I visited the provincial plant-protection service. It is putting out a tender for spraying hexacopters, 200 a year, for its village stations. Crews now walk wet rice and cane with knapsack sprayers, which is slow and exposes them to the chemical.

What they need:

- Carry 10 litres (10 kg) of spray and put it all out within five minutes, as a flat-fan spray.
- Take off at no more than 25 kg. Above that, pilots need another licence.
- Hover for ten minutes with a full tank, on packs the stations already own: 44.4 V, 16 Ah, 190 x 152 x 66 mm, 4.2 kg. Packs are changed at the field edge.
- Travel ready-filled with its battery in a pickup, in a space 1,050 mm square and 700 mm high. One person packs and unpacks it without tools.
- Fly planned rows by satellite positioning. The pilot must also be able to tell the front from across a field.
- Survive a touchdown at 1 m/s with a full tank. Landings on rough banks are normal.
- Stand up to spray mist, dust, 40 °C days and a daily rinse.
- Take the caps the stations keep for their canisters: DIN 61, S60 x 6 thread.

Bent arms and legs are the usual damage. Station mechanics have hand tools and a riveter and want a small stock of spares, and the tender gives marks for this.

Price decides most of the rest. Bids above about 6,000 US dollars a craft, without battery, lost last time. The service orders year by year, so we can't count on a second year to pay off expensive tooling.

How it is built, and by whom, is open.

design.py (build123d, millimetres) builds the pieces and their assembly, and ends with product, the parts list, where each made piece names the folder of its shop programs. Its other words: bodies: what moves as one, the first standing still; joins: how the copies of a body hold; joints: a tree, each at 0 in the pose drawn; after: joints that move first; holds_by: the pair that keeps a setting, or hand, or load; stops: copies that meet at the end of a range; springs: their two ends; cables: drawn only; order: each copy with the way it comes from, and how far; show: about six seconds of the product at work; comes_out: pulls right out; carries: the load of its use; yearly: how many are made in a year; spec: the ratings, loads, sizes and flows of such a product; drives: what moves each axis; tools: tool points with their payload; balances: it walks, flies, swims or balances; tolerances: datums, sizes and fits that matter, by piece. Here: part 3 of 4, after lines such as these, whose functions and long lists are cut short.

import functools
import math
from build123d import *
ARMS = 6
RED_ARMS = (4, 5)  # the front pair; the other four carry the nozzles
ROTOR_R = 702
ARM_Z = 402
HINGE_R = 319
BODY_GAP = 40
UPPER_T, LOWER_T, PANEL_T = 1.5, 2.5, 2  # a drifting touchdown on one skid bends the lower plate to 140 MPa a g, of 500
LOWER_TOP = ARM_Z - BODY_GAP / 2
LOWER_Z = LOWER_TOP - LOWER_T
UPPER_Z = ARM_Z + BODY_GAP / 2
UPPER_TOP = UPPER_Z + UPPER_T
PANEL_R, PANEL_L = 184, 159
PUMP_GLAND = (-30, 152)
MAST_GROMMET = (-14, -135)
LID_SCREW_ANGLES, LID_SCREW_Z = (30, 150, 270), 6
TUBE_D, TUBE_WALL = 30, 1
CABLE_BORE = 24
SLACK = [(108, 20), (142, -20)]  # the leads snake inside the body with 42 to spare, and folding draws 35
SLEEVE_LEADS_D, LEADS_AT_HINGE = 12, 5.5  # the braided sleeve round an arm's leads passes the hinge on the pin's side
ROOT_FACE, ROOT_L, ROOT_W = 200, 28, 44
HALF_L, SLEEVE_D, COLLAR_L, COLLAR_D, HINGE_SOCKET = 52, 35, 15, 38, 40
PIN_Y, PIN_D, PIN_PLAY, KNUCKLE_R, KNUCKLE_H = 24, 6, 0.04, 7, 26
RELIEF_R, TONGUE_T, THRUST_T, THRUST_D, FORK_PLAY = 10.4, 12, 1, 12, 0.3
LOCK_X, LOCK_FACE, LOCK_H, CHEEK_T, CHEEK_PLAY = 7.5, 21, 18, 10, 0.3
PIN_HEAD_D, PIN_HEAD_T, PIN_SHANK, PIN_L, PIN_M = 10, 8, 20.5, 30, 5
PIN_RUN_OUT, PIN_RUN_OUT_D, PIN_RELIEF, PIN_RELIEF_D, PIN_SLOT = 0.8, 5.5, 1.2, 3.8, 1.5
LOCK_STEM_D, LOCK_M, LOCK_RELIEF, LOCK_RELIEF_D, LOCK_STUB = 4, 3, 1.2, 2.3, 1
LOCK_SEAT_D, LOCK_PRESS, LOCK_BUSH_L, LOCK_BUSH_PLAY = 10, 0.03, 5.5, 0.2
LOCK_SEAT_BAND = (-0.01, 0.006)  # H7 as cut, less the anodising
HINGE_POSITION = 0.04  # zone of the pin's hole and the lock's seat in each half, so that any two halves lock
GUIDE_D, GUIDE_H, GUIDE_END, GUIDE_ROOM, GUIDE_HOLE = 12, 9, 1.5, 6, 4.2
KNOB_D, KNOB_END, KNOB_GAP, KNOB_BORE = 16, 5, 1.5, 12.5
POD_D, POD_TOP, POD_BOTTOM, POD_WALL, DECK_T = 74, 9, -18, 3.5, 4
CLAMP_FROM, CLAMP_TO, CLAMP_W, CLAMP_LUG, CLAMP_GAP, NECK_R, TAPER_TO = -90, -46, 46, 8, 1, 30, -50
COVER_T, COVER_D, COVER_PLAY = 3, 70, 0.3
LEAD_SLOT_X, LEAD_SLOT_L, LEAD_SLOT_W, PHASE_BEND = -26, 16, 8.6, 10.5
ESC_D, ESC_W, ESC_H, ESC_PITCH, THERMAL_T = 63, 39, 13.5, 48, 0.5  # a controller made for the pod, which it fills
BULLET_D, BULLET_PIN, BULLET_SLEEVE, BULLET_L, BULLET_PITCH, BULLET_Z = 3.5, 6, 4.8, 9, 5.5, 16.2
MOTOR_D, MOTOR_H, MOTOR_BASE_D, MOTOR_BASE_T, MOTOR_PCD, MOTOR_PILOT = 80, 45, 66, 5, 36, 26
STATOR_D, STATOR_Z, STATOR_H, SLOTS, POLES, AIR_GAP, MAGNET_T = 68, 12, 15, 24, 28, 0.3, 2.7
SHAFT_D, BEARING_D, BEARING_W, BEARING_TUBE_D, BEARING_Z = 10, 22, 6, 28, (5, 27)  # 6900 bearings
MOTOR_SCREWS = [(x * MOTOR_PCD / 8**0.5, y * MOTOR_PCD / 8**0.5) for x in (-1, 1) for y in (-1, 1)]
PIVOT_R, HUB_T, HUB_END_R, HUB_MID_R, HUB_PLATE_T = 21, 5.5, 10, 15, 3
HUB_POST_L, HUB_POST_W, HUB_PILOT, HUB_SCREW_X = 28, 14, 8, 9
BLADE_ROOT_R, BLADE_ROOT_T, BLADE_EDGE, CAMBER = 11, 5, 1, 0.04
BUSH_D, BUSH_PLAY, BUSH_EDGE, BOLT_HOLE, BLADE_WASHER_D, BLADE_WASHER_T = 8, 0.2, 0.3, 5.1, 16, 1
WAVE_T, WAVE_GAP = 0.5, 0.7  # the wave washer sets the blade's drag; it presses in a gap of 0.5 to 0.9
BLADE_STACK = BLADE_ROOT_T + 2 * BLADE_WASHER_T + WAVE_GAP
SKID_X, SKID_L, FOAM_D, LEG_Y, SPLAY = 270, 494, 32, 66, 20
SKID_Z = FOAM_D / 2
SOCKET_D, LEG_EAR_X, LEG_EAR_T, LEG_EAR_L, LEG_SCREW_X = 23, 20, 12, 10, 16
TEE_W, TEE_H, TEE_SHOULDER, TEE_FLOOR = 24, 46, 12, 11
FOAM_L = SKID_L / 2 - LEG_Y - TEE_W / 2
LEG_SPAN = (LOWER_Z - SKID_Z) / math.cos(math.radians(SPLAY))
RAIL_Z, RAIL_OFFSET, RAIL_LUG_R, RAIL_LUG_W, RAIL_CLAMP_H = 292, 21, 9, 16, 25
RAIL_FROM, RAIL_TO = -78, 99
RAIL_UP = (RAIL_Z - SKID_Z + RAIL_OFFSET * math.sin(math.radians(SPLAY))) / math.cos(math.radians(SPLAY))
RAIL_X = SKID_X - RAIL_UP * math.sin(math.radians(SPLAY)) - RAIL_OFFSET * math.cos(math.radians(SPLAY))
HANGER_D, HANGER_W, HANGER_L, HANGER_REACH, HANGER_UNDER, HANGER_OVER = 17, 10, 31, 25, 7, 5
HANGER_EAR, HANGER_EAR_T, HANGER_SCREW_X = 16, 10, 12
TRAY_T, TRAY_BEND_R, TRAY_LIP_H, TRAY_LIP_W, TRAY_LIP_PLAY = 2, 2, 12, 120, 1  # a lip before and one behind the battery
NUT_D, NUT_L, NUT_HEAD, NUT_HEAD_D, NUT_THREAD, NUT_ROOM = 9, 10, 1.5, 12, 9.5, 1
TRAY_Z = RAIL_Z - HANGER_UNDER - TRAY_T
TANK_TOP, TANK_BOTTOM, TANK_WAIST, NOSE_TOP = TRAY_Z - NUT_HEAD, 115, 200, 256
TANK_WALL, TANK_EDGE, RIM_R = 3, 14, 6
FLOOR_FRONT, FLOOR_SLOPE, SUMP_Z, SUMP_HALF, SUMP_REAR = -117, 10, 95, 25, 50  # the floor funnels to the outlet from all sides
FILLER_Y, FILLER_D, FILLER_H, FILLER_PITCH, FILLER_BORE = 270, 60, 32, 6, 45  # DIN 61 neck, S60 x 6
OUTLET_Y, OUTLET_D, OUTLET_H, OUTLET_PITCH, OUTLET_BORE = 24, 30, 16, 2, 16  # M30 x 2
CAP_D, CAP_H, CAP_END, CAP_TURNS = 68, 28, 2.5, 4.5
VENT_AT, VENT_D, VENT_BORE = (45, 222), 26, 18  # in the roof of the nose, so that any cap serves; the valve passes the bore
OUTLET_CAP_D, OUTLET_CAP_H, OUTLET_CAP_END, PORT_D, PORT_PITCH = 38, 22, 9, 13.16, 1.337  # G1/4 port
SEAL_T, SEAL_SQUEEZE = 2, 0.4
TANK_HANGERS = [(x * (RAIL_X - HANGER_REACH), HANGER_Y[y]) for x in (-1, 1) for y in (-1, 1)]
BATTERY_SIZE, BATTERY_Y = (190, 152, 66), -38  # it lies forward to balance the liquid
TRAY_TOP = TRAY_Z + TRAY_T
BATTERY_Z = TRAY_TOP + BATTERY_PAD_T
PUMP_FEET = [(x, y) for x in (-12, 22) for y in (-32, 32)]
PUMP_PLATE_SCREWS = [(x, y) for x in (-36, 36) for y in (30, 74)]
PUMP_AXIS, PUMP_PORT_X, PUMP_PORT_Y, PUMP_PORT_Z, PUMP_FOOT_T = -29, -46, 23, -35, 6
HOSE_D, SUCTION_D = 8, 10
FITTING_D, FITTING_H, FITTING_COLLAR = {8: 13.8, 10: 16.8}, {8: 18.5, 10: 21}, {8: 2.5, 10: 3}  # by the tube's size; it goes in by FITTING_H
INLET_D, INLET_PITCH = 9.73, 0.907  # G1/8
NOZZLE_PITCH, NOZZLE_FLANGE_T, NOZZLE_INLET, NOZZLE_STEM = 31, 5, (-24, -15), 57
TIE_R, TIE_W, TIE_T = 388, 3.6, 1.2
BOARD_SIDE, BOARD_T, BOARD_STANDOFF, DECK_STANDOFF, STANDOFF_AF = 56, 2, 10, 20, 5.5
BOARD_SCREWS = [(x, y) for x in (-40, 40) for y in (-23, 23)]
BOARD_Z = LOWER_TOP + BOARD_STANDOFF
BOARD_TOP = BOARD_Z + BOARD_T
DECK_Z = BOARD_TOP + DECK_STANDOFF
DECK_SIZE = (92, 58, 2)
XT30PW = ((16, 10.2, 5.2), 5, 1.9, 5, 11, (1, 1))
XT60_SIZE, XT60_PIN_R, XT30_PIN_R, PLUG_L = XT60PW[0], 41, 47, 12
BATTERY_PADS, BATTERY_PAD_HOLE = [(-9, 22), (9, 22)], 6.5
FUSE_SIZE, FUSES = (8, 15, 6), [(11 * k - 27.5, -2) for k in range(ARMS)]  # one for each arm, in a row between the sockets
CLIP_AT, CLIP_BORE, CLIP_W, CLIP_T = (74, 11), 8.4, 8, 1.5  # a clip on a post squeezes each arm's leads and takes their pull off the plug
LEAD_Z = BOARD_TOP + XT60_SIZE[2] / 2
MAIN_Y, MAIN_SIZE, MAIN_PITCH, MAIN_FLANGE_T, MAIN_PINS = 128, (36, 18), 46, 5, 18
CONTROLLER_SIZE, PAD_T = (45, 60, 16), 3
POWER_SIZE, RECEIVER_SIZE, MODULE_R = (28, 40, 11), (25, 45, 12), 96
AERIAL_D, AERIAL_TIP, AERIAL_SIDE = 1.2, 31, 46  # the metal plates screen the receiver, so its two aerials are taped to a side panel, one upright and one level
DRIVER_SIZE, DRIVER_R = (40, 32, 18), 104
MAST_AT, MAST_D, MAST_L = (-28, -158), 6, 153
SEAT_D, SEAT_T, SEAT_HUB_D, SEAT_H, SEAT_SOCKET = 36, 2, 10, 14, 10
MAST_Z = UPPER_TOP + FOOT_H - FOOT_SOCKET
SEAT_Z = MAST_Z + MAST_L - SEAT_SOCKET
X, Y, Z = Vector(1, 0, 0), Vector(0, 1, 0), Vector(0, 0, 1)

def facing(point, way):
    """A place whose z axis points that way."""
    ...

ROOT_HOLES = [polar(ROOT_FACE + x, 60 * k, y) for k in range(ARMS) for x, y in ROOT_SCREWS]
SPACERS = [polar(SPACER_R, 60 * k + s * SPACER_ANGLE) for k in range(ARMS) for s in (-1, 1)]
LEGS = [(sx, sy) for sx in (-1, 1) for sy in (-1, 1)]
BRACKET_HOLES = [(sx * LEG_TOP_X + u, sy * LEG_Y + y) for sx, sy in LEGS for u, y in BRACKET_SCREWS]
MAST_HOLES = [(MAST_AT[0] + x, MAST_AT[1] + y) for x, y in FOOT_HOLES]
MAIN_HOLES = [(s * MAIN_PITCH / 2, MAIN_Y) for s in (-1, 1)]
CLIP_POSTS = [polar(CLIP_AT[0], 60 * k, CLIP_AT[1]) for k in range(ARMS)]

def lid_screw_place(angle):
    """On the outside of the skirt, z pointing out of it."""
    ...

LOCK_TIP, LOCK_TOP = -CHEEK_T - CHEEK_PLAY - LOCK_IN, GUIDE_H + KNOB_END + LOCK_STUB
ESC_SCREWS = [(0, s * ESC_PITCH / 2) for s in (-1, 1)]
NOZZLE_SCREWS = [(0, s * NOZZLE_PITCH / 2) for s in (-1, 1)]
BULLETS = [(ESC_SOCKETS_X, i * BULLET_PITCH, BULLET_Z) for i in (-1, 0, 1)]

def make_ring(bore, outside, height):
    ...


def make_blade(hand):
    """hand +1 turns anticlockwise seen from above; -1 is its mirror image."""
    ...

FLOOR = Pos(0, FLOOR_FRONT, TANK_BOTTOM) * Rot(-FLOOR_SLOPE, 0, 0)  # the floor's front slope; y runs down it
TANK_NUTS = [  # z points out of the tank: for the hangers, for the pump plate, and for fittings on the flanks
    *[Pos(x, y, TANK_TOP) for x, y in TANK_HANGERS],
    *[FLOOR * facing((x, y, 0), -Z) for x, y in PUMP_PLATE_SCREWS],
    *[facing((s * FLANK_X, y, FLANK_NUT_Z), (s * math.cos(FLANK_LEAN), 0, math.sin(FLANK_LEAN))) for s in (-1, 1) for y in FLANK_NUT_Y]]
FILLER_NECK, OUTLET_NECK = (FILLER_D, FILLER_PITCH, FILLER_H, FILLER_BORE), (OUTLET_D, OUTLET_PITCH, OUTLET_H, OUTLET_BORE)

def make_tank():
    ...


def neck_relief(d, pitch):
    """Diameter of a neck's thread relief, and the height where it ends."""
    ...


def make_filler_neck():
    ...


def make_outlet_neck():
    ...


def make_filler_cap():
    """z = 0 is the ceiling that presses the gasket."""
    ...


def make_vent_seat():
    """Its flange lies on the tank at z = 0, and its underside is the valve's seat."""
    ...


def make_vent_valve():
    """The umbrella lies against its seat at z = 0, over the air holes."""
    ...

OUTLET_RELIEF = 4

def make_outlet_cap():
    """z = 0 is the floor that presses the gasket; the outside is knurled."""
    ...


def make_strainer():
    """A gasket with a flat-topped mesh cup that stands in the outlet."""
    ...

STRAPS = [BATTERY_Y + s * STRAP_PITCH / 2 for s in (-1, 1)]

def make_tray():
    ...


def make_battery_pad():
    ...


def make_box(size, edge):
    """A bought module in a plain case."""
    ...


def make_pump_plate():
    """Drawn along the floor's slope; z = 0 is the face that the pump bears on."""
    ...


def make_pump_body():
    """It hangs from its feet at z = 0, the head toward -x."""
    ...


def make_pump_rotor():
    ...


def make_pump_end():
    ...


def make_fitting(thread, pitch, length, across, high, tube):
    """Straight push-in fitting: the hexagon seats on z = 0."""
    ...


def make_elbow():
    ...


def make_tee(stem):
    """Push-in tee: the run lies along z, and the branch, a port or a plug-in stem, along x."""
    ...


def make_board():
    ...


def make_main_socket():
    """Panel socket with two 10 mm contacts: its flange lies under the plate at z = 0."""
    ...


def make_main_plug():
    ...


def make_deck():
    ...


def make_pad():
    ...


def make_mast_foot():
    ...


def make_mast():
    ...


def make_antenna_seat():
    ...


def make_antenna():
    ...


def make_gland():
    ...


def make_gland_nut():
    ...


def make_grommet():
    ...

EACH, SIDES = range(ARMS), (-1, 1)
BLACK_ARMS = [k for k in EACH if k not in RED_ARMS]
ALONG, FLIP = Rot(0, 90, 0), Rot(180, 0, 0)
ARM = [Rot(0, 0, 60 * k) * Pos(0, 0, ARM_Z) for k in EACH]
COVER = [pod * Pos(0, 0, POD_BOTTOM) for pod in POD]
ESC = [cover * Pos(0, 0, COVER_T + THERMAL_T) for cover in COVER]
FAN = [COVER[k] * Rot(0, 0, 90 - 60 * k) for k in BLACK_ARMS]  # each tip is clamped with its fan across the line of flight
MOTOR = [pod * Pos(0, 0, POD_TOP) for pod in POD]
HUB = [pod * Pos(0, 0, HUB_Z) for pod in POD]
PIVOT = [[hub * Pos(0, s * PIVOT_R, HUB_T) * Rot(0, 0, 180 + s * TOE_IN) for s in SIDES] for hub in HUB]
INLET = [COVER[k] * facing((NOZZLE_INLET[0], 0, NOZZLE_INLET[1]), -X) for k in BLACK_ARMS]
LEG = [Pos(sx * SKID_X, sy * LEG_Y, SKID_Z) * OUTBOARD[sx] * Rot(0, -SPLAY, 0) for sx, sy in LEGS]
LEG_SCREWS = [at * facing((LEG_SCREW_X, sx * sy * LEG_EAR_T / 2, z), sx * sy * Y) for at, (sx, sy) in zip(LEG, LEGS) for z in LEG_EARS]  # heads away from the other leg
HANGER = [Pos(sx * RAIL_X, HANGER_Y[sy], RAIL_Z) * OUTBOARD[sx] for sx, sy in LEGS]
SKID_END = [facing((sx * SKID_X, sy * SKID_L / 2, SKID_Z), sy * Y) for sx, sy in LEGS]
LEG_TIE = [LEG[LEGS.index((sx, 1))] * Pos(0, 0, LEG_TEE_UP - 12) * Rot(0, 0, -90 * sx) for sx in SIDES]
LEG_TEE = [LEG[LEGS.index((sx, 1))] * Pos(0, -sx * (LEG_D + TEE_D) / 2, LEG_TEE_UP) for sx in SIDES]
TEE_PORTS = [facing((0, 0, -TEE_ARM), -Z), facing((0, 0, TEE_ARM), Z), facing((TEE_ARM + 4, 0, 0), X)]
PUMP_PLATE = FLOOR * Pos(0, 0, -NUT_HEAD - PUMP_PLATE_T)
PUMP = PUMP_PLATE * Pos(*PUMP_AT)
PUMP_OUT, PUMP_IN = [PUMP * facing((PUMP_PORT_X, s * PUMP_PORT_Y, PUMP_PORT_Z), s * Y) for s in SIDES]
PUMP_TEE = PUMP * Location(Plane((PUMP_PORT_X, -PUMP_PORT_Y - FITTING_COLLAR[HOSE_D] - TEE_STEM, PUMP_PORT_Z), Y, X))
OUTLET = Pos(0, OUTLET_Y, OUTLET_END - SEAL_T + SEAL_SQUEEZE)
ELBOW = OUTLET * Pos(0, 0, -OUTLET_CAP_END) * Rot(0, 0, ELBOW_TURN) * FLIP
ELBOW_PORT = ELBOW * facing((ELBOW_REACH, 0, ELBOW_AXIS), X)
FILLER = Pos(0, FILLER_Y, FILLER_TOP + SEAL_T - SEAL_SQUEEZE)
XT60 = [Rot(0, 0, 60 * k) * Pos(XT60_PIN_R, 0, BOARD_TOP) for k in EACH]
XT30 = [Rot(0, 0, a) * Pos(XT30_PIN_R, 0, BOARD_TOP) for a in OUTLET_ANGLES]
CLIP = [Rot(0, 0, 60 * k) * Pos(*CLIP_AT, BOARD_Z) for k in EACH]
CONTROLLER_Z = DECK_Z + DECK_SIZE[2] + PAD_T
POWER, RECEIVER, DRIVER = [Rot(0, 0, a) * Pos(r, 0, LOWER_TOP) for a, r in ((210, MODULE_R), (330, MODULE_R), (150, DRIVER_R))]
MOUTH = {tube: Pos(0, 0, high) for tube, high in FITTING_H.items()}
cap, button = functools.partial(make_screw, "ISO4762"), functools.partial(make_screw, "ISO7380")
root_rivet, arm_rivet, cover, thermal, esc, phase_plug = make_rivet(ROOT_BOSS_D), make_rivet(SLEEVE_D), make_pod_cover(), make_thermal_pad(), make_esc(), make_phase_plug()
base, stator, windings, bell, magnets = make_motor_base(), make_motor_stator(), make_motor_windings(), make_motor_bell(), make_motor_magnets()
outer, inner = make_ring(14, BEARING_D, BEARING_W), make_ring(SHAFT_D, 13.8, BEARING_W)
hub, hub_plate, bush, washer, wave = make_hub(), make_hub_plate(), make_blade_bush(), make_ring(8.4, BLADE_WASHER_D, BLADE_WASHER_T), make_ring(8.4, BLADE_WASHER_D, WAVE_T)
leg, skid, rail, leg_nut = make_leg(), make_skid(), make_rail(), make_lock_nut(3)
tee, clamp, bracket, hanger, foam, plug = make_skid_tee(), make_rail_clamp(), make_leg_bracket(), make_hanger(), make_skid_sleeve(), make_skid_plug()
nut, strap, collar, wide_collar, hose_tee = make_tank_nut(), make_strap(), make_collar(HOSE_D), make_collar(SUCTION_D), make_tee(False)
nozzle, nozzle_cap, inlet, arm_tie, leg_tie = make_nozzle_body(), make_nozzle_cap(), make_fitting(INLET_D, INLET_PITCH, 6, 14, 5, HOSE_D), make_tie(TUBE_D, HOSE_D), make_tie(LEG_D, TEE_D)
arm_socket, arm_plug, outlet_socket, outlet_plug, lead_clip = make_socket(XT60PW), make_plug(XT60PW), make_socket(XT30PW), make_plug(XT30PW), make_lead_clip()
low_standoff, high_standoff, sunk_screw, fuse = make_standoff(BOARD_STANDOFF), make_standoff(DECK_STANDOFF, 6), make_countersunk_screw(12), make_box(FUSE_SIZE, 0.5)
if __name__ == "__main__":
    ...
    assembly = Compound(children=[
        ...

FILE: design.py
        *[at * Pos(0, 0, COVER_T) * thermal for at in COVER],  # Thermal pad
        *[at * esc for at in ESC],  # Speed controller
        *[at * Pos(socket) * phase_plug for at in ESC for socket in BULLETS],  # Phase plug
        *[at * Pos(x, y, 0) * FLIP * button(3, 8) for at in COVER for x, y in ESC_SCREWS],  # Speed controller screw
        *[at * base for at in MOTOR],  # Motor base
        *[at * stator for at in MOTOR],  # Motor stator
        *[at * windings for at in MOTOR],  # Motor windings
        *[at * Pos(0, 0, z) * outer for at in MOTOR for z in BEARING_Z],  # Motor bearing outer ring
        *[at * Pos(0, 0, z) * inner for at in MOTOR for z in BEARING_Z],  # Motor bearing inner ring
        *[at * bell for at in MOTOR],  # Motor bell
        *[at * magnets for at in MOTOR],  # Motor magnets
        *[at * Pos(x, y, -DECK_T) * FLIP * cap(4, 10) for at in MOTOR for x, y in MOTOR_SCREWS],  # Motor screw
        *[at * hub for at in HUB],  # Hub
        *[at * Pos(0, 0, HUB_T + BLADE_STACK) * hub_plate for at in HUB],  # Hub plate
        *[at * Pos(s * HUB_SCREW_X, 0, HUB_T + BLADE_STACK + HUB_PLATE_T) * button(4, 22) for at in HUB for s in SIDES],  # Hub screw
        *[at * bush for pair in PIVOT for at in pair],  # Blade bush
        *[at * Pos(0, 0, z) * washer for pair in PIVOT for at in pair for z in (0, BLADE_WASHER_T + BLADE_ROOT_T)],  # Blade washer
        *[at * Pos(0, 0, BLADE_STACK - WAVE_GAP) * wave for pair in PIVOT for at in pair],  # Wave washer
        *[at * Pos(0, 0, BLADE_WASHER_T + BLADE_ROOT_T / 2) * make_blade(1) for pair in PIVOT[0::2] for at in pair],  # Anticlockwise blade
        *[at * Pos(0, 0, BLADE_WASHER_T + BLADE_ROOT_T / 2) * make_blade(-1) for pair in PIVOT[1::2] for at in pair],  # Clockwise blade
        *[at * Pos(0, 0, BLADE_STACK + HUB_PLATE_T) * button(5, 16) for pair in PIVOT for at in pair],  # Blade bolt
        *[COVER[k] * nozzle for k in BLACK_ARMS],  # Nozzle body
        *[at * nozzle_cap for at in FAN],  # Nozzle cap
        *[COVER[k] * Pos(x, y, -NOZZLE_FLANGE_T) * FLIP * button(3, 8) for k in BLACK_ARMS for x, y in NOZZLE_SCREWS],  # Nozzle screw
        *[at * inlet for at in INLET],  # Nozzle fitting
        *[at * collar for at in INLET],  # Nozzle fitting collar
        *[ARM[k] * Location(Plane((TIE_R, 0, 0), -Z, X)) * arm_tie for k in BLACK_ARMS],  # Arm tie
        *[facing((sx * SKID_X, -SKID_L / 2, SKID_Z), Y) * skid for sx in SIDES],  # Skid
        *[at * Pos(0, 0, -FOAM_L) * foam for at in SKID_END],  # Skid sleeve
        *[at * plug for at in SKID_END],  # Skid plug
        *[at * tee for at in LEG],  # Skid tee
        *[at * Pos(0, 0, TEE_FLOOR) * leg for at in LEG],  # Leg
        *[at * Pos(0, 0, RAIL_UP) * clamp for at in LEG],  # Rail clamp
        *[at * Pos(0, 0, LEG_SPAN) * bracket for at in LEG],  # Leg bracket
        *[at * cap(3, 18) for at in LEG_SCREWS],  # Leg clamp screw
        *[at * Pos(0, 0, -LEG_EAR_T) * FLIP * leg_nut for at in LEG_SCREWS],  # Leg clamp nut
        *[Pos(x, y, LOWER_TOP) * button(4, 10) for x, y in BRACKET_HOLES],  # Bracket screw
        *[facing((sx * RAIL_X, RAIL_FROM, RAIL_Z), Y) * rail for sx in SIDES],  # Rail
        *[at * hanger for at in HANGER],  # Tank hanger
        *[at * Pos(HANGER_SCREW_X, 0, HANGER_EAR_T / 2) * cap(3, 10) for at in HANGER],  # Hanger clamp screw
        *[Pos(x, y, RAIL_Z + HANGER_OVER) * cap(4, 22) for x, y in TANK_HANGERS],  # Hanger screw
        Location() * make_tank(),  # Tank-1
        *[at * nut for at in TANK_NUTS],  # Tank nut
        Pos(0, FILLER_Y, NOSE_TOP) * make_filler_neck(),  # Filler neck-1
        Pos(0, OUTLET_Y, SUMP_Z) * FLIP * make_outlet_neck(),  # Outlet neck-1
        FILLER * make_filler_cap(),  # Filler cap-1
        FILLER * Pos(0, 0, -SEAL_T) * make_ring(FILLER_BORE, FILLER_D - 1, SEAL_T),  # Filler gasket-1
        Pos(*VENT_AT, NOSE_TOP) * make_vent_seat(),  # Vent seat-1
        Pos(*VENT_AT, NOSE_TOP - TANK_WALL) * make_vent_valve(),  # Vent valve-1
        OUTLET * make_outlet_cap(),  # Outlet cap-1
        OUTLET * make_strainer(),  # Strainer gasket-1
        ELBOW * make_elbow(),  # Outlet elbow-1
        ELBOW_PORT * MOUTH[SUCTION_D].inverse() * wide_collar,  # Outlet elbow collar-1
        Pos(0, 0, TRAY_Z) * make_tray(),  # Battery tray-1
        Pos(0, BATTERY_Y, TRAY_TOP) * make_battery_pad(),  # Battery pad-1
        Pos(0, BATTERY_Y, BATTERY_Z) * make_box(BATTERY_SIZE, 4),  # Battery-1
        *[Pos(0, y, TRAY_TOP) * strap for y in STRAPS],  # Battery strap
        PUMP_PLATE * make_pump_plate(),  # Pump plate-1
        *[PUMP_PLATE * Pos(x, y, 0) * FLIP * sunk_screw for x, y in PUMP_PLATE_SCREWS],  # Pump plate screw
        PUMP * make_pump_body(),  # Pump body-1
        PUMP * make_pump_rotor(),  # Pump rotor-1
        PUMP * make_pump_end(),  # Pump end cover-1
        *[PUMP * Pos(x, y, -PUMP_FOOT_T) * FLIP * button(4, 10) for x, y in PUMP_FEET],  # Pump screw
        PUMP_IN * make_fitting(PORT_D, PORT_PITCH, 7, 17, 5.5, SUCTION_D),  # Pump inlet fitting-1
        PUMP_IN * wide_collar,  # Pump inlet collar-1
        PUMP_OUT * make_fitting(PORT_D, PORT_PITCH, 7, 16, 5.5, HOSE_D),  # Pump outlet fitting-1
        PUMP_OUT * collar,  # Pump outlet collar-1
        PUMP_TEE * make_tee(True),  # Pump tee-1
        *[PUMP_TEE * port * MOUTH[HOSE_D].inverse() * collar for port in TEE_PORTS[:2]],  # Pump tee collar
        *[at * hose_tee for at in LEG_TEE],  # Leg tee
        *[at * port * MOUTH[HOSE_D].inverse() * collar for at in LEG_TEE for port in TEE_PORTS],  # Leg tee collar
        *[at * leg_tie for at in LEG_TIE],  # Leg tie
        Pos(0, 0, BOARD_Z) * make_board(),  # Distribution board-1
        *[Pos(x, y, LOWER_TOP) * low_standoff for x, y in BOARD_SCREWS + CLIP_POSTS],  # Board standoff
        *[Pos(x, y, LOWER_Z) * FLIP * button(3, 6) for x, y in BOARD_SCREWS + CLIP_POSTS],  # Standoff screw
        *[Pos(x, y, BOARD_TOP) * high_standoff for x, y in BOARD_SCREWS],  # Deck standoff
        *[at * arm_socket for at in XT60],  # Arm socket
        *[at * arm_plug for at in XT60],  # Arm plug
        *[Pos(x, y, BOARD_TOP) * fuse for x, y in FUSES],  # Arm fuse
        *[at * outlet_socket for at in XT30],  # Outlet socket
        *[at * outlet_plug for at in XT30],  # Outlet plug
        *[at * lead_clip for at in CLIP],  # Lead clip
        *[at * Pos(0, 0, 2 * CLIP_T) * button(3, 6) for at in CLIP],  # Lead clip screw
        Pos(0, 0, DECK_Z) * make_deck(),  # Controller deck-1
        *[Pos(x, y, DECK_Z + DECK_SIZE[2]) * button(3, 6) for x, y in BOARD_SCREWS],  # Deck screw
        Pos(0, 0, CONTROLLER_Z - PAD_T) * make_pad(),  # Controller pad-1
        Pos(0, 0, CONTROLLER_Z) * make_box(CONTROLLER_SIZE, 2),  # Flight controller-1
        POWER * make_box(POWER_SIZE, 1.5),  # Power module-1
        RECEIVER * make_box(RECEIVER_SIZE, 1.5),  # Radio receiver-1
        DRIVER * make_box(DRIVER_SIZE, 1.5),  # Pump driver-1
        Pos(0, MAIN_Y, LOWER_Z) * make_main_socket(),  # Battery socket-1
        Pos(0, MAIN_Y, LOWER_Z) * make_main_plug(),  # Battery plug-1
        *[Pos(x, y, LOWER_TOP) * button(3, 8) for x, y in MAIN_HOLES],  # Battery socket screw
        Pos(*PUMP_GLAND, LOWER_Z) * FLIP * make_gland(),  # Pump lead gland-1
        Pos(*PUMP_GLAND, LOWER_TOP) * make_gland_nut(),  # Gland nut-1
        Pos(*MAST_GROMMET, UPPER_TOP) * make_grommet(),  # Grommet-1
        Pos(*MAST_AT, UPPER_TOP) * make_mast_foot(),  # Mast foot-1
        *[Pos(x, y, UPPER_Z) * FLIP * button(3, 6) for x, y in MAST_HOLES],  # Mast foot screw
        Pos(*MAST_AT, MAST_Z) * make_mast(),  # Mast-1
        Pos(*MAST_AT, SEAT_Z) * make_antenna_seat(),  # Antenna seat-1
        Pos(*MAST_AT, SEAT_Z + SEAT_H) * make_antenna(),  # Satellite antenna-1
    ])


# ---------------------------------------------------------------- product

def of(name, k=0, each=1):
    """The copies of a piece that belong to arm, leg or side k."""
    return [f"{name}-{k * each + i + 1}" for i in range(each)]


def tinted(name, k):
    return f"Red {name.lower()}-{RED_ARMS.index(k) + 1}" if k in RED_ARMS else f"{name}-{BLACK_ARMS.index(k) + 1}"


def blade(k, i):
    return f"{'Clockwise' if k % 2 else 'Anticlockwise'} blade-{k // 2 * 2 + i + 1}"


def point(place, *p):
    return [round(v, 4) for v in (place * Pos(*p or (0, 0, 0))).position]


def way(place, v):
    return [round(c, 6) for c in (place * Pos(v)).position - place.position]


def put(copies, v=None, travel=40, place=Location()):
    step = {"put": [copies] if isinstance(copies, str) else copies}
    return step if v is None else {**step, "from": way(place, v), "travel": travel}


def group(name, *steps):
    return {"group": name, "steps": list(steps)}


def hinge_tolerances(way, thrust_z, eye_z, seat_y):
    """Pin hole and lock seat are placed from the joint face and from the face that bears on the lower thrust washer."""
    joint, thrust, eye = [0, 0, -(CABLE_BORE + COLLAR_D) / 4], [way * (PIN_D + THRUST_D) / 4, PIN_Y, thrust_z], [way * PIN_D / 2, PIN_Y, eye_z]
    return {"general": "ISO 2768-mK", "datums": [joint, thrust, eye],
            "features": [{"at": eye, "d": PIN_D, "position": HINGE_POSITION},
                         {"at": [LOCK_X, seat_y, 0], "d": LOCK_SEAT_D, "size": list(LOCK_SEAT_BAND), "position": HINGE_POSITION}]}


def thread(d, pitch, start, end, male=False):
    return {"male": male, "d": d, "pitch": pitch, "from": list(start), "to": list(end)}


def taps(d, points, z0, z1):
    return [thread(d, {3: 0.5, 4: 0.7, 5: 0.8}[d], (x, y, z0), (x, y, z1)) for x, y in points]


def made(folder, material, finish, **more):
    return {"folder": folder, "material": material, "finish": finish, **more}


def bought(name, material, finish, grams, **more):
    return {"bought": name, "material": material, "finish": finish, "grams": grams, **more}


ALLOY, STRONG, LAMINATE = "aluminium 6061-T6", "aluminium 7075-T6", "phenolic laminate"
BLACK, RED, CARBON, HOSE = "black anodised", "#d8261c anodised", "#26262a plastic", "#eef0f0 plastic"
MOTOR_UNIT = "brushless outrunner motor 6815, 170 KV, 12S, 30 A, 45 A peak, 1900 W"
PUMP_UNIT = "diaphragm pump with motor 24 V 60 W, 5 L/min, 3.5 bar, IP67"
NOZZLE_UNIT = "spray nozzle with anti-drip valve, strainer and flat-fan tip 110-015"
RIVET = "blind rivet 3 x 8, dome, aluminium, grip 3.5 to 5"
FILLER_UNIT = "screw cap DIN 61 with EPDM gasket"
PORT_THREAD = [thread(PORT_D, PORT_PITCH, (0, 0, 0), (0, 0, -7), True)]
ANODISED = {"Root socket": "root_socket", "Fixed hinge half": "fixed_hinge", "Moving hinge half": "moving_hinge", "Lock knob": "lock_knob", "Motor pod": "motor_pod", "Pod cap": "pod_cap"}
SCREWS = {
    "ISO7380 M3x6": ["Standoff screw", "Deck screw", "Lead clip screw", "Mast foot screw"],
    "ISO7380 M3x8": ["Lower plate screw", "Upper plate screw", "Lid post screw", "Lid screw", "Cover screw", "Speed controller screw", "Nozzle screw", "Battery socket screw"],
    "ISO7380 M4x10": ["Bracket screw", "Pump screw"], "ISO7380 M4x22": ["Hub screw"], "ISO7380 M5x16": ["Blade bolt"], "ISO10642 M4x12": ["Pump plate screw"],
    "ISO4762 M3x10": ["Hanger clamp screw"], "ISO4762 M3x14": ["Pod cap screw"], "ISO4762 M3x18": ["Leg clamp screw"],
    "ISO4762 M4x10": ["Motor screw"], "ISO4762 M4x14": ["Hinge clamp screw"], "ISO4762 M4x22": ["Hanger screw"]}
PUSH_IN = {  # body: its collar, its name as sold, material, finish, grams, threads
    "Nozzle fitting": ("Nozzle fitting collar", "push-in pneumatic fitting G1/8, 8 mm tube, straight, 10 bar", "brass", "brass", 16, [thread(INLET_D, INLET_PITCH, (0, 0, 0), (0, 0, -6), True)]),
    "Pump inlet fitting": ("Pump inlet collar", "push-in pneumatic fitting G1/4, 10 mm tube, straight, 10 bar", "brass", "brass", 28, PORT_THREAD),
    "Pump outlet fitting": ("Pump outlet collar", "push-in pneumatic fitting G1/4, 8 mm tube, straight, 10 bar", "brass", "brass", 22, PORT_THREAD),
    "Outlet elbow": ("Outlet elbow collar", "push-in water elbow G1/4, 10 mm tube, 10 bar", "acetal", "black plastic", 14, PORT_THREAD),
    "Pump tee": ("Pump tee collar", "push-in branch tee with plug-in stem, 8 mm tube, 10 bar", "acetal", "black plastic", 9, []),
    "Leg tee": ("Leg tee collar", "push-in equal tee, 8 mm tube, 10 bar", "acetal", "black plastic", 11, [])}

PIECES = {
    **{name: made(folder, ALLOY, BLACK) for name, folder in ANODISED.items()},
    **{f"Red {name.lower()}": made(folder, ALLOY, RED) for name, folder in ANODISED.items()},
    **{name: made("lock_knob", ALLOY, finish, threads=taps(LOCK_M, [(0, 0)], GUIDE_H, GUIDE_H + KNOB_END)) for name, finish in (("Lock knob", BLACK), ("Red lock knob", RED))},
    **{name: made(name.lower().replace(" ", "_"), LAMINATE, CARBON) for name in ("Side panel", "Controller deck")},
    **{name: made(name.lower().replace(" ", "_"), ALLOY, BLACK) for name in (
        "Stub tube", "Arm tube", "Rail", "Skid tee", "Rail clamp", "Leg bracket", "Tank hanger", "Lid post", "Pod cover", "Pump plate", "Mast foot", "Antenna seat")},

    **{name: made(name.lower().replace(" ", "_"), STRONG, BLACK) for name in ("Lower plate", "Upper plate", "Leg", "Skid", "Hub", "Hub plate", "Mast")},
    "Battery tray": made("battery_tray", "aluminium 5052-H32", BLACK),
    "Hinge pin": made("hinge_pin", "stainless steel 420", "stainless steel", threads=[thread(PIN_M, 0.8, (0, 0, -PIN_L), (0, 0, -PIN_SHANK - PIN_RELIEF), True)]),
    "Lock pin": made("lock_pin", "stainless steel 420", "stainless steel", threads=[thread(LOCK_M, 0.5, (0, 0, LOCK_TOP), (0, 0, GUIDE_H + LOCK_RELIEF), True)]),
    "Lock bush": made("lock_bush", "stainless steel 420", "stainless steel"),
    "Lock guide": made("lock_guide", "stainless steel 303", "stainless steel"),
    "Lock spring": made("lock_spring", "stainless steel 304", "stainless steel"),
    "Blade bush": made("blade_bush", "brass C360", "brass"),
    **{f"{hand} blade": bought(f"carbon folding propeller blade 24 x 8 inch, {hand.lower()}, 8 mm eye, one of a balanced pair, 6,000 rpm", "carbon fibre and epoxy on foam", "#34353b plastic", 34)
       for hand in ("Anticlockwise", "Clockwise")},
    "Lid": made("lid", "ASA", "black plastic"),
    "Lid gasket": made("lid_gasket", "foam", "black foam"),
    "Battery pad": made("battery_pad", "foam", "black foam"),
    "Controller pad": made("controller_pad", "foam", "grey foam"),
    "Skid sleeve": made("skid_sleeve", "foam", "#2b2c30 foam"),
    "Thermal pad": made("thermal_pad", "silicone", "grey silicone"),  # a heat-conducting grade on glass cloth
    "Tank": made("tank", "HDPE", "white plastic"),  # a UV-stabilised grade
    **{name: made(name.lower().replace(" ", "_"), "HDPE", "white plastic", threads=[thread(d, pitch, (0, 0, high), (0, 0, neck_relief(d, pitch)[1]), True)])
       for name, (d, pitch, high, _) in (("Filler neck", FILLER_NECK), ("Outlet neck", OUTLET_NECK))},
    "Outlet cap": made("outlet_cap", "acetal (POM)", "white plastic", threads=[thread(OUTLET_D, OUTLET_PITCH, (0, 0, OUTLET_CAP_H - OUTLET_CAP_END), (0, 0, OUTLET_RELIEF))]),
    "Distribution board": made("distribution_board", "FR4", "green"),
    **{name: {"bought": size, "finish": "stainless steel" if name in ("Blade bolt", "Hub screw") else "blackened stainless steel"} for size, names in SCREWS.items() for name in names},
    **{body: bought(name, material, finish, grams, threads=threads) for body, (_, name, material, finish, grams, threads) in PUSH_IN.items()},
    **{row[0]: bought(row[1], "acetal", "#2a44c8 plastic", 0.5) for row in PUSH_IN.values()},
    **{name: {"bought": size, "finish": "stainless steel"} for name, size in (("Pin washer", "ISO7089 M5"), ("Pin nut", "ISO7040 M5"), ("Leg clamp nut", "ISO10511 M3"), ("Wave washer", "DIN137 M8"))},
    **{name: bought(RIVET, "aluminium", BLACK, 0.37, set=True) for name in ("Root rivet", "Arm rivet")},
    "Disc spring": bought("disc spring DIN 2093 A, 12.5 x 6.2 x 0.7, 660 N", "stainless steel", "stainless steel", 0.51),
    "Spacer": bought("aluminium round spacer M3 x 40, threaded, outside 6", "aluminium", BLACK, 2.4, threads=taps(3, [(0, 0)], 0, BODY_GAP)),
    "Thrust washer": bought("plastic washer M6, 6.4 x 12 x 1, thin, nylon", "pa66", "white nylon", 0.1),
    "Blade washer": bought("ptfe washer M8, 8.4 x 16 x 1", "ptfe", "white plastic", 0.3),
    "Motor base": bought(MOTOR_UNIT, "aluminium", BLACK, 55, threads=taps(4, MOTOR_SCREWS, 0, 7)),
    "Motor stator": bought(MOTOR_UNIT, "silicon steel", "grey steel", 150),
    "Motor windings": bought(MOTOR_UNIT, "copper", "copper", 70),
    "Motor bearing outer ring": bought(MOTOR_UNIT, "bearing steel", "steel", 6),
    "Motor bearing inner ring": bought(MOTOR_UNIT, "bearing steel", "steel", 3),
    "Motor bell": bought(MOTOR_UNIT, "aluminium and steel", BLACK, 105, threads=taps(4, [(s * HUB_SCREW_X, 0) for s in SIDES], MOTOR_H, MOTOR_H - 8)),
    "Motor magnets": bought(MOTOR_UNIT, "neodymium magnet", "nickel", 52),
    "Speed controller": bought("potted speed controller for a 74 mm motor pod, 12S 80 A, with current limit", "aluminium and epoxy", "dark grey plastic", 70, threads=taps(3, ESC_SCREWS, 0, 6)),
    "Phase plug": bought("bullet plug 3.5 mm, 50 A, sleeved", "brass", "black plastic", 0.8),
    "Nozzle body": bought(NOZZLE_UNIT, "acetal", "black plastic", 36, threads=[thread(INLET_D, INLET_PITCH, (NOZZLE_INLET[0], 0, NOZZLE_INLET[1]), (NOZZLE_INLET[0] + 8, 0, NOZZLE_INLET[1]))]),
    "Nozzle cap": bought(NOZZLE_UNIT, "acetal", "#1fc48c plastic", 8),
    "Arm tie": bought("cable tie 3.6 x 200, nylon, 180 N", "pa66", "white plastic", 1, flexible=True),
    "Leg tie": bought("cable tie 3.6 x 140, nylon, 180 N", "pa66", "white plastic", 0.7, flexible=True),
    "Skid plug": bought("ribbed rubber end plug for tube 18 x 1.5, head 24", "rubber EPDM", "black rubber", 2.5),
    "Tank nut": bought("blind flanged heat-set insert M4 for thermoplastics, knurled, for a 9 x 11 hole", "brass", "brass", 5, threads=taps(4, [(0, 0)], NUT_HEAD, NUT_HEAD - NUT_THREAD)),
    "Filler cap": bought(FILLER_UNIT, "PP", "white plastic", 22, threads=[thread(FILLER_D, FILLER_PITCH, (0, 0, -SEAL_T), (0, 0, CAP_END - CAP_H))]),
    "Filler gasket": bought(FILLER_UNIT, "rubber EPDM", "black rubber", 2),
    "Vent seat": made("vent_seat", "HDPE", "white plastic"),
    "Vent valve": bought("umbrella valve 13 mm, FKM, for a 2.5 mm hole", "rubber FKM", "black rubber", 0.3, flexible=True),
    "Strainer gasket": bought("strainer washer 29 mm, 50 mesh, FKM", "rubber FKM", "black rubber", 2.5),
    "Battery": bought("lithium polymer battery 12S 44.4 V 16 Ah 25 C in a hard case, with thermistor and a protection board that balances, warns and cuts off the charger", "lithium polymer", "#b9bbb6 plastic", 4200),
    "Battery strap": bought("hook-and-loop webbing strap 20 x 600", "webbing", "black fabric", 12, flexible=True),
    "Pump body": bought(PUMP_UNIT, "PA6-GF30 and aluminium", "black plastic", 288, threads=[
        thread(PORT_D, PORT_PITCH, (PUMP_PORT_X, s * PUMP_PORT_Y, PUMP_PORT_Z), (PUMP_PORT_X, s * (PUMP_PORT_Y - 9), PUMP_PORT_Z)) for s in SIDES]),
    "Pump rotor": bought(PUMP_UNIT, "steel", "steel", 88),
    "Pump end cover": bought(PUMP_UNIT, "aluminium", BLACK, 12),
    "Board standoff": bought("hexagon standoff M3 x 10, female-female, 5.5 across flats, brass", "brass", "brass", 1.7, threads=taps(3, [(0, 0)], 0, BOARD_STANDOFF)),
    "Deck standoff": bought("male-female hexagon standoff M3 x 20 + 6, 5.5 across flats, brass", "brass", "brass", 4.2, threads=[
        *taps(3, [(0, 0)], DECK_STANDOFF, DECK_STANDOFF - 6), thread(3, 0.5, (0, 0, -0.75), (0, 0, -6), True)]),
    "Arm socket": bought("XT60PW right-angle board socket, 30 A, 60 A peak", "PA6 and brass", "yellow plastic", 4),
    "Arm plug": bought("XT60 cable plug, 30 A, 60 A peak", "PA6 and brass", "yellow plastic", 4),
    "Outlet socket": bought("XT30PW right-angle board socket, 15 A", "PA6 and brass", "yellow plastic", 1.5),
    "Outlet plug": bought("XT30 cable plug, 15 A", "PA6 and brass", "yellow plastic", 1.2),
    "Arm fuse": bought("surface-mount fuse 60 A, 75 V DC", "ceramic and brass", "white plastic", 2),
    "Lead clip": bought("nylon P-clip for an 8.4 mm bundle, M3", "pa66", "black plastic", 0.6),
    "Battery socket": bought("flanged battery panel socket with brass M3 nuts, 10 mm contacts, 180 A, 400 A peak", "PA6 and brass", "black plastic", 34, threads=taps(3, [(s * MAIN_PITCH / 2, 0) for s in SIDES], 0, -MAIN_FLANGE_T)),
    "Battery plug": bought("anti-spark battery cable plug, 10 mm contacts, 180 A, 400 A peak", "PA6 and brass", "black plastic", 34),
    "Flight controller": bought("multirotor flight controller 5 V 3 W, with gyroscopes, accelerometers and barometer", "aluminium case", "dark grey anodised", 60),
    "Power module": bought("power module, 12S to 5 V 3 A, with battery monitor", "aluminium case", "dark grey anodised", 30),
    "Pump driver": bought("potted pump driver, 30 to 60 V in, 0 to 24 V 4 A out, set by a servo pulse and off without one", "aluminium and epoxy", "dark grey anodised", 50),
    "Radio receiver": bought("radio receiver 2.4 GHz, 5 V, with two coaxial aerials", "ABS", "black plastic", 15),
    "Satellite antenna": bought("satellite receiver with compass, 5 V", "ABS", "white plastic", 35),
    "Pump lead gland": {"bought": "GLAND M12", "finish": "black plastic"},
    "Gland nut": {"bought": "ISO4035 M12x1.5", "finish": "stainless steel"},
    "Grommet": bought("rubber grommet for a 12 mm hole, 12 x 8, 1.5 mm panel", "rubber", "black rubber", 1, flexible=True),
}


def motor_fixed(k):
    return [*of("Motor base", k), *of("Motor stator", k), *of("Motor windings", k), *of("Motor bearing outer ring", k, 2)]


def motor_turning(k):
    return [*of("Motor bell", k), *of("Motor magnets", k), *of("Motor bearing inner ring", k, 2)]


def arm_copies(k):
    copies = [tinted("Moving hinge half", k), of("Hinge clamp screw", k, 2)[1], *of("Arm tube", k), tinted("Motor pod", k), tinted("Pod cap", k), *of("Pod cap screw", k, 4),
              *of("Pod cover", k), *of("Cover screw", k, 4), *of("Thermal pad", k), *of("Speed controller", k), *of("Speed controller screw", k, 2), *motor_fixed(k), *of("Motor screw", k, 4),
              *of("Phase plug", k, 3), *of("Lock bush", k), *of("Arm rivet", k, 3)[1:]]
    if k in BLACK_ARMS:
        copies += [*of("Nozzle body", k), *of("Nozzle cap", k), *of("Nozzle screw", k, 2), *of("Nozzle fitting", k), *of("Nozzle fitting collar", k), *of("Arm tie", k)]
    return copies


def arm_steps(k):
    """Builds arm k, its lock and its propeller aside, and fits them."""
    n, at = k + 1, ARM[k]
    nozzle = [put([*of("Nozzle body", k), *of("Nozzle cap", k)], -Z, 20), put(of("Nozzle screw", k, 2), -Z, 10),
              put([*of("Nozzle fitting", k), *of("Nozzle fitting collar", k)], -X, 30, at)] if k in BLACK_ARMS else []
    fixed_screw, moving_screw = of("Hinge clamp screw", k, 2)
    washers, rivets = of("Blade washer", k, 4), of("Arm rivet", k, 3)
    return [
        group(f"cover {n}", put(of("Pod cover", k)), put(of("Thermal pad", k), Z, 10), put(of("Speed controller", k), Z, 20), put(of("Speed controller screw", k, 2), -Z, 12), *nozzle,
              put(of("Phase plug", k, 3), -X, 10, at)),  # they end the motor's leads, which reach the cover 30 below the pod and 30 inboard
        group(f"hinge {n}", put(tinted("Moving hinge half", k)), put(of("Lock bush", k), -Y, 15, at), put(tinted("Fixed hinge half", k), -X, 40, at),
              put(of("Thrust washer", k, 2), Y, 25, at), put(of("Hinge pin", k), Z, 40), *[put(of(name, k), -Z, 15) for name in ("Disc spring", "Pin washer", "Pin nut")],
              *[put(copy, -Y, 30, at) for copy in (*of("Lock pin", k), *of("Lock spring", k), *of("Lock guide", k), tinted("Lock knob", k))]),
        group(f"arm {n}", put(tinted("Motor pod", k)), put(motor_fixed(k) + motor_turning(k), Z, 20), put(of("Motor screw", k, 4), -Z, 40),
              put(f"@cover {n}", -Z, 30), put(of("Cover screw", k, 4), -Z, 15), put(of("Arm tube", k), Z, 40), put(tinted("Pod cap", k), Z, 30), put(of("Pod cap screw", k, 4), Z, 30),
              put(f"@hinge {n}", -X, 60, at), put(moving_screw, Z, 25), put(rivets[1:], -Z, 15)),
        put(f"@arm {n}", X, 60, at), put(fixed_screw, Z, 25), put(rivets[0], -Z, 15),
        {"put": of("Arm plug", k), "path": [way(at, 9 * X), [0, 0, 60]]},  # its leads have come through the stub; it is plugged in through the hatch
        put(of("Lead clip", k), Z, 50), put(of("Lead clip screw", k), Z, 50),
        group(f"propeller {n}", put(of("Hub", k)), put(of("Blade bush", k, 2), Z, 15), put(washers[0::2], Z, 15), *[put(blade(k, i), Z, 30) for i in ((1, 0) if k % 2 else (0, 1))],
              put(washers[1::2], Z, 15), put(of("Wave washer", k, 2), Z, 15), put(of("Hub plate", k), Z, 15), put(of("Blade bolt", k, 2), Z, 25)),
        put(f"@propeller {n}", Z, 30), put(of("Hub screw", k, 2), Z, 30)]


def gear_steps(i):
    """Builds the leg frame of side i aside, and brings it to the tank."""
    at, legs = LEG[2 * i], (2 * i, 2 * i + 1)
    ends = lambda name, travel: [put(of(name, j), LEGS[j][1] * Y, travel) for j in legs]
    return [
        group(f"rail {i + 1}", put(of("Rail", i)), put(of("Tank hanger", legs[0]), -Y, 50), *ends("Rail clamp", 40), put(of("Tank hanger", legs[1]), Y, 20)),
        group(f"leg frame {i + 1}", put(of("Skid", i)), *ends("Skid tee", 210), *ends("Skid sleeve", 180), *ends("Skid plug", 20), put(of("Leg", i, 2), Z, 50, at),
              put(f"@rail {i + 1}", Z, 100, at), put(of("Leg bracket", i, 2), Z, 50, at),
              *[put(of(name, j, 3), s * LEGS[j][1] * Y, 25) for j in legs for name, s in (("Leg clamp screw", 1), ("Leg clamp nut", -1))]),
        put(f"@leg frame {i + 1}", SIDES[i] * X, 80)]


ORDER = [
    put("Tank-1"), *[put(of("Tank nut", i), Z, 20, at) for i, at in enumerate(TANK_NUTS)],
    group("vent", put("Vent seat-1"), put("Vent valve-1", -Z, 15)), put("@vent", Z, 15),
    put("Filler neck-1", Z, 15), put("Outlet neck-1", -Z, 15), put("Strainer gasket-1", -Z, 20), put("Outlet cap-1", -Z, 25), put(["Outlet elbow-1", "Outlet elbow collar-1"], -Z, 20),
    put("Pump plate-1", -Z, 20, FLOOR), put(of("Pump plate screw", 0, 4), -Z, 20, FLOOR),
    group("pump", put(["Pump body-1", "Pump rotor-1", "Pump end cover-1"]), put(["Pump inlet fitting-1", "Pump inlet collar-1"], Y, 25, PUMP), put(["Pump outlet fitting-1", "Pump outlet collar-1"], -Y, 25, PUMP),
          put(["Pump tee-1", *of("Pump tee collar", 0, 2)], -Y, 30, PUMP)),
    put("@pump", -Z, 40, PUMP), put(of("Pump screw", 0, 4), -Z, 15, PUMP), put(["Filler cap-1", "Filler gasket-1"], Z, 30),
    group("tray", put("Battery tray-1"), put("Battery pad-1", Z, 20), {"put": of("Battery strap", 0, 2), "in_place": "threaded"}), put("@tray", Z, 20),  # the straps hang open until the battery is in
    *gear_steps(0), *gear_steps(1), put(of("Hanger screw", 0, 4), Z, 30), put(of("Hanger clamp screw", 0, 4), Z, 20),
    group("board", put("Distribution board-1"), put(of("Arm socket", 0, ARMS) + of("Outlet socket", 0, 2) + of("Arm fuse", 0, ARMS), Z, 15)),
    group("lower deck", put("Lower plate-1"), put([tinted("Root socket", k) for k in EACH], Z, 30), put(of("Spacer", 0, len(SPACERS)), Z, 30),
          put(of("Lower plate screw", 0, len(ROOT_HOLES + SPACERS)), -Z, 15), *[put(of("Stub tube", k), X, 50, ARM[k]) for k in EACH], put(of("Root rivet", 0, ARMS), -Z, 15),
          put(of("Board standoff", 0, 4 + ARMS), Z, 20), put(of("Standoff screw", 0, 4 + ARMS), -Z, 12), put("@board", Z, 40), put(of("Deck standoff", 0, 4), Z, 30),
          *[put(of("Outlet plug", i), X, 15, at) for i, at in enumerate(XT30)],
          put("Controller deck-1", Z, 20), put(of("Deck screw", 0, 4), Z, 15), put("Controller pad-1", Z, 15), put("Flight controller-1", Z, 20),
          put(["Power module-1", "Radio receiver-1", "Pump driver-1"], Z, 45), put("Battery socket-1", -Z, 20), put(of("Battery socket screw", 0, 2), Z, 15), put("Pump lead gland-1", -Z, 15), put("Gland nut-1", Z, 15)),
    put("@lower deck", Z, 50), put(of("Bracket screw", 0, len(BRACKET_HOLES)), Z, 50), put(of("Side panel", 0, ARMS), Z, 50),
    group("upper deck", put("Upper plate-1"), put(of("Lid post", 0, 3), Z, 20), put(of("Lid post screw", 0, 6), -Z, 15), put("Lid gasket-1", Z, 20), put("Grommet-1", Z, 15),
          put("Mast foot-1", Z, 20), put(of("Mast foot screw", 0, 4), -Z, 12), put("Mast-1", Z, 30), put("Antenna seat-1", Z, 20), put("Satellite antenna-1", Z, 20)),
    put("@upper deck", Z, 40), put(of("Upper plate screw", 0, len(ROOT_HOLES + SPACERS)), Z, 15),
    *[step for k in EACH for step in arm_steps(k)],
    *[put([*of("Leg tee", i), *of("Leg tee collar", i, 3)], SIDES[i] * X, 40) for i in (0, 1)],
    {"put": of("Leg tie", 0, 2) + of("Arm tie", 0, 4), "in_place": "tied"},
    put("Lid-1", Z, 40), *[put(of("Lid screw", i), Z, 15, lid_screw_place(a)) for i, a in enumerate(LID_SCREW_ANGLES)],
    {"put": ["Battery-1"], "path": [[0, 0, TRAY_LIP_H], [0, -280, 0]]}, put("Battery plug-1", -Z, 20)]


def via(body, place, p, v):
    return [body, point(place, *p), way(place, Vector(v).normalized())]


def cable(d, finish, *through):
    return {"d": d, "finish": finish, "through": list(through)}


def free(p, v, mirrored=1):
    """A point of a cable on the frame."""
    (x, y, z), (u, w, h) = p, v
    return via("frame", Location(), (mirrored * x, y, z), (mirrored * u, w, h))


def port(body, place, leaving):
    """Where a hose leaves or enters the push-in port at that place."""
    return via(body, place, (0, 0, FITTING_COLLAR[HOSE_D]), Z if leaving else -Z)


def snake(at, side, z):
    """A lead's way from its clip to the root, in pairs of arcs; side is its distance to the left of the middle line."""
    turns = [(CLIP_AT[0] + CLIP_W / 2, 0), *SLACK, (ROOT_FACE - ROOT_L, 0)]
    stations = [(*turns[0], 0)]
    for (x0, y0), (x1, y1) in zip(turns, turns[1:]):
        half = math.atan2(y1 - y0, x1 - x0)
        r = (x1 - x0) / 2 / math.sin(2 * half)
        dx, dy = r * math.sin(half), r * (1 - math.cos(half))
        stations += [(x0 + dx, y0 + dy, half), ((x0 + x1) / 2, (y0 + y1) / 2, 2 * half), (x1 - dx, y1 - dy, half), (x1, y1, 0)]
    return [via("frame", at * Pos(x, y, z) * Rot(0, 0, math.degrees(heading)), (0, side, 0), X) for x, y, heading in stations]


def sleeved(k, y=0, z=0):
    """The way of arm k's braided sleeve from root to pod, or of a lead at that place in it."""
    arm = f"arm {k + 1}"
    stations = [("frame", ROOT_FACE + 10, 0, 0), ("frame", HINGE_R - COLLAR_L, LEADS_AT_HINGE, 0), (arm, HINGE_R + COLLAR_L, LEADS_AT_HINGE, 0), (arm, ROTOR_R + CLAMP_FROM, 0, -3)]
    return [via(body, ARM[k], (x, side + y, height + z), X) for body, x, side, height in stations]


def phase_lead(k, i):
    """From the windings down through the deck, and over the speed controller to the plug in its nose."""
    arm, (x, y, z) = f"arm {k + 1}", BULLETS[i]
    bend = ESC[k] * Pos(LEAD_SLOT_X - 2 + PHASE_BEND, 4 * (i - 1), z + PHASE_BEND)
    return cable(3.5, "black silicone", via(arm, ESC[k], (x - BULLET_L, y, z), -X), *[via(arm, bend * Rot(0, a, 0), (0, 0, -PHASE_BEND), -X) for a in (0, 30, 60, 90)],
                 via(arm, MOTOR[k], (LEAD_SLOT_X - 2, 4 * (i - 1), STATOR_Z - 3.5), Z))


def arm_cables(k):
    arm, at, low = f"arm {k + 1}", ARM[k], LEAD_Z - ARM_Z
    end = lambda y, z: via(arm, ESC[k], (-ESC_W / 2, y, z), X)
    edge = CONTROLLER_SIZE[1] / 2 / math.sin(math.radians(60)) if k % 3 else CONTROLLER_SIZE[0] / 2
    return [
        *[cable(4.5, finish, via("frame", XT60[k], (XT60_SIZE[0] - 2 + PLUG_L, s * 2.3, XT60_SIZE[2] / 2), X), *snake(at, s * 2.3, low), *sleeved(k, s * 2.3, -1.2), end(s * 4, 6))
          for s, finish in ((-1, "black silicone"), (1, "red silicone"))],
        cable(2.5, "white plastic", via("frame", at, (edge, 0, CONTROLLER_Z + 5 - ARM_Z), X), via("frame", at, (BOARD_SIDE + 2, 0, 14), (3, 0, -2)), *snake(at, 0, 4), *sleeved(k, 0, 2.2), end(0, 10)),
        cable(SLEEVE_LEADS_D, "black fabric", *sleeved(k)),
        *[phase_lead(k, i) for i in range(3)]]


def aerial(s, high, tip):
    """From the receiver to the inside of the nearest side panel, where its tip starts at that height and points that way."""
    panel = PANEL_R - (PANEL_T + AERIAL_D) / 2 - MODULE_R
    foot = Vector(panel, s * AERIAL_SIDE, high)
    return cable(AERIAL_D, "grey plastic", via("frame", RECEIVER, (RECEIVER_SIZE[0] / 2, s * 8, 6), X), via("frame", RECEIVER, foot - 5 * (X + tip), X),
                 via("frame", RECEIVER, foot, tip), via("frame", RECEIVER, foot + AERIAL_TIP * tip, tip))


def arm_hose(k, *start):
    arm, under = f"arm {k + 1}", -(TUBE_D + HOSE_D) / 2
    return cable(HOSE_D, HOSE, *start, via(arm, ARM[k], (HINGE_R + HALF_L - 8, 0, under - 4), (8, 0, 1)), via(arm, ARM[k], (TIE_R, 0, under), X), via(arm, ARM[k], (ROTOR_R - 180, 0, under - 2), X), port(arm, INLET[k] * MOUTH[HOSE_D], False))


# Supply and loads
#   44.4 V (42 to 50.4), 80 A hovering full and 270 A with all six motors at their peak: battery (400 A), 6 AWG leads, anti-spark plug and panel socket (400 A peak;
#   pulling it cuts everything), distribution board (270 A). Nothing in this path trips in flight: the pack's board and the power module warn the pilot.
#     Each motor, 45 A peak: 60 A fuse and XT60 socket on the board, 12 AWG pair under a clip and in a braided sleeve through the arm, 80 A speed controller with current limit in the pod,
#       three bullet plugs, 14 AWG phase leads. No brake or encoder.
#     Pump driver, 1.6 A: 5 A fuse and XT30 socket on the board.
#     Power module: 2 A fuse and XT30 socket on the board.
#   0 to 24 V, 2.5 A: pump driver, lead through the lower plate's gland, pump.
#     Under the gland that lead has a waterproof plug, which parts when the tank comes off; it is drawn unbroken
#   5 V, 3 A: power module, flight controller; from there the radio receiver and the satellite antenna.
#   Signals: one lead from the flight controller to each speed controller and one to the pump driver. Disarming by radio stops them all.
#   The small plugs of the signal leads are not drawn
OUTLET_LEAD = (XT30PW[0][0] - 2 + PLUG_L, 0, XT30PW[0][2] / 2)
CABLES = [
    *[lead for k in EACH for lead in arm_cables(k)],
    *[cable(8.5, finish, free((20, BATTERY_Y + BATTERY_SIZE[1] / 2, BATTERY_Z + 22), Y, s), free((MAIN_PINS / 2, MAIN_Y, LOWER_Z - MAIN_FLANGE_T - 20), Z, s)) for s, finish in ((-1, "black silicone"), (1, "red silicone"))],
    *[cable(8.5, finish, free((MAIN_PINS / 2, MAIN_Y, LOWER_Z + 9), Z, s), free((MAIN_PINS / 2, MAIN_Y - 28, LOWER_Z + 37), -Y, s), free((6.5, 48, BOARD_TOP + 11), (0, -4, -1), s), free((*BATTERY_PADS[1], BOARD_TOP + 4.4), (1, -8, -1), s))
      for s, finish in ((-1, "black silicone"), (1, "red silicone"))],
    cable(4, "black rubber", via("frame", XT30[0], OUTLET_LEAD, X), free((-22, 96, LOWER_TOP + 7), (-6, 0, -1)), free((-55, 88, LOWER_TOP + 4), (-2, -1, 0)), via("frame", DRIVER, (-4, -DRIVER_SIZE[1] / 2, 5), Y)),
    cable(2.5, "white plastic", via("frame", DRIVER, (-DRIVER_SIZE[0] / 2, 10, 10), -X), free((-56, 19, DECK_Z + 2), (1, -1, 3)), free((-CONTROLLER_SIZE[0] / 2, 14, CONTROLLER_Z + 10), X)),
    cable(4, "black rubber", via("frame", DRIVER, (6, -DRIVER_SIZE[1] / 2, 14), -Y), free((-68, 103, ARM_Z + 10), (1, 2, 0.6)), free((-47, 134, ARM_Z + 13), (1, 1.1, 0)),
          free((*PUMP_GLAND, LOWER_TOP + 7), -Z), free((*PUMP_GLAND, LOWER_Z - 24), -Z), free((20, 158, 312), (8, 1, -4)), free((102, 166, 275), (3, 0, -2)), free((123, 154, 222), (1, -2, -8)),
          free((129, 125, 150), (-1, -2, -4)), free((88, 60, 94), (-4, -6, -3)), via("frame", PUMP, (61, 0, PUMP_AXIS), -X)),
    cable(3, "black rubber", via("frame", XT30[1], OUTLET_LEAD, X), free((-22, -96, LOWER_TOP + 7), (-6, 0, -1)), free((-50, -88, LOWER_TOP + 4), (-2, 1, 0)), via("frame", POWER, (0, POWER_SIZE[1] / 2, 5), -Y)),
    cable(3, "black rubber", via("frame", POWER, (-POWER_SIZE[0] / 2, -10, 6), -X), free((-56, -19, DECK_Z), (1, 1, 3)), free((-CONTROLLER_SIZE[0] / 2, -14, CONTROLLER_Z + 10), X)),
    cable(2.5, "black rubber", via("frame", RECEIVER, (-RECEIVER_SIZE[0] / 2, 10, 6), -X), free((56, -19, DECK_Z), (-1, 1, 3)), free((CONTROLLER_SIZE[0] / 2, -14, CONTROLLER_Z + 10), -X)),
    aerial(1, 7, Z), aerial(-1, BODY_GAP / 2, -Y),
    cable(3, "black rubber", free((MAST_AT[0], MAST_AT[1] + 20, SEAT_Z + SEAT_H), -Z), free((MAST_AT[0], MAST_AT[1] + 4.5, SEAT_Z - 25), -Z), free((MAST_AT[0], MAST_AT[1] + 4.5, UPPER_TOP + 55), -Z),
          free((*MAST_GROMMET, UPPER_TOP + 3), -Z), free((*MAST_GROMMET, UPPER_Z - 4), -Z), free((-8, MAST_GROMMET[1] + 18, ARM_Z), (1, 5, 0)), free((0, -CONTROLLER_SIZE[1] / 2, CONTROLLER_Z + 8), Y)),
    cable(SUCTION_D, HOSE, port("frame", ELBOW_PORT, True), free((-50, 80, 48), -X), port("frame", PUMP_IN * MOUTH[SUCTION_D], False)),
    cable(HOSE_D, HOSE, port("frame", PUMP_TEE * TEE_PORTS[0], True), free((-185, -45, 112), (-1, 2, 2.5)), port("frame", LEG_TEE[0] * TEE_PORTS[0], False)),
    cable(HOSE_D, HOSE, port("frame", PUMP_TEE * TEE_PORTS[1], True), free((60, -86, 78), (6, 0, 1)), free((165, -25, 122), (2, 3, 2.5)), port("frame", LEG_TEE[1] * TEE_PORTS[0], False)),
    *[arm_hose(k, port("frame", LEG_TEE[i] * TEE_PORTS[1], True), via("frame", ARM[k], (205, -20 * SIDES[1 - i], -52), (3, 0, 1))) for i, k in ((0, 3), (1, 0))],
    *[arm_hose(k, port("frame", LEG_TEE[i] * TEE_PORTS[2], True), free((245, 100, 300), (-1, 3, 2), SIDES[i]), via("frame", ARM[k], (255, -40 * SIDES[i], -55), (2, 2 * SIDES[i], 1))) for i, k in ((0, 2), (1, 1))]]

BLADES = [f"blade {k + 1}{letter}" for k in EACH for letter in "ab"]
every = lambda name, value: {f"{name} {k + 1}": value for k in EACH}
spun = lambda turns: {**{f"rotor {k + 1}": (-1) ** k * 360 * turns for k in EACH}, "pump": 360 * turns}

product = {
    "name": "Agricultural spraying hexacopter",
    "yearly": 200,
    "pieces": PIECES,
    "bodies": {
        "frame": ["Lower plate-1"],
        **{f"arm {k + 1}": arm_copies(k) for k in EACH},
        **{f"lock {k + 1}": [*of("Lock pin", k), tinted("Lock knob", k)] for k in EACH},
        **{f"rotor {k + 1}": [*motor_turning(k), *of("Hub", k), *of("Hub plate", k), *of("Hub screw", k, 2), *of("Blade bush", k, 2), *of("Blade washer", k, 4), *of("Wave washer", k, 2), *of("Blade bolt", k, 2)] for k in EACH},
        **{BLADES[2 * k + i]: [blade(k, i)] for k in EACH for i in (0, 1)},
        "pump rotor": ["Pump rotor-1"],
        "filler cap": ["Filler cap-1", "Filler gasket-1"]},
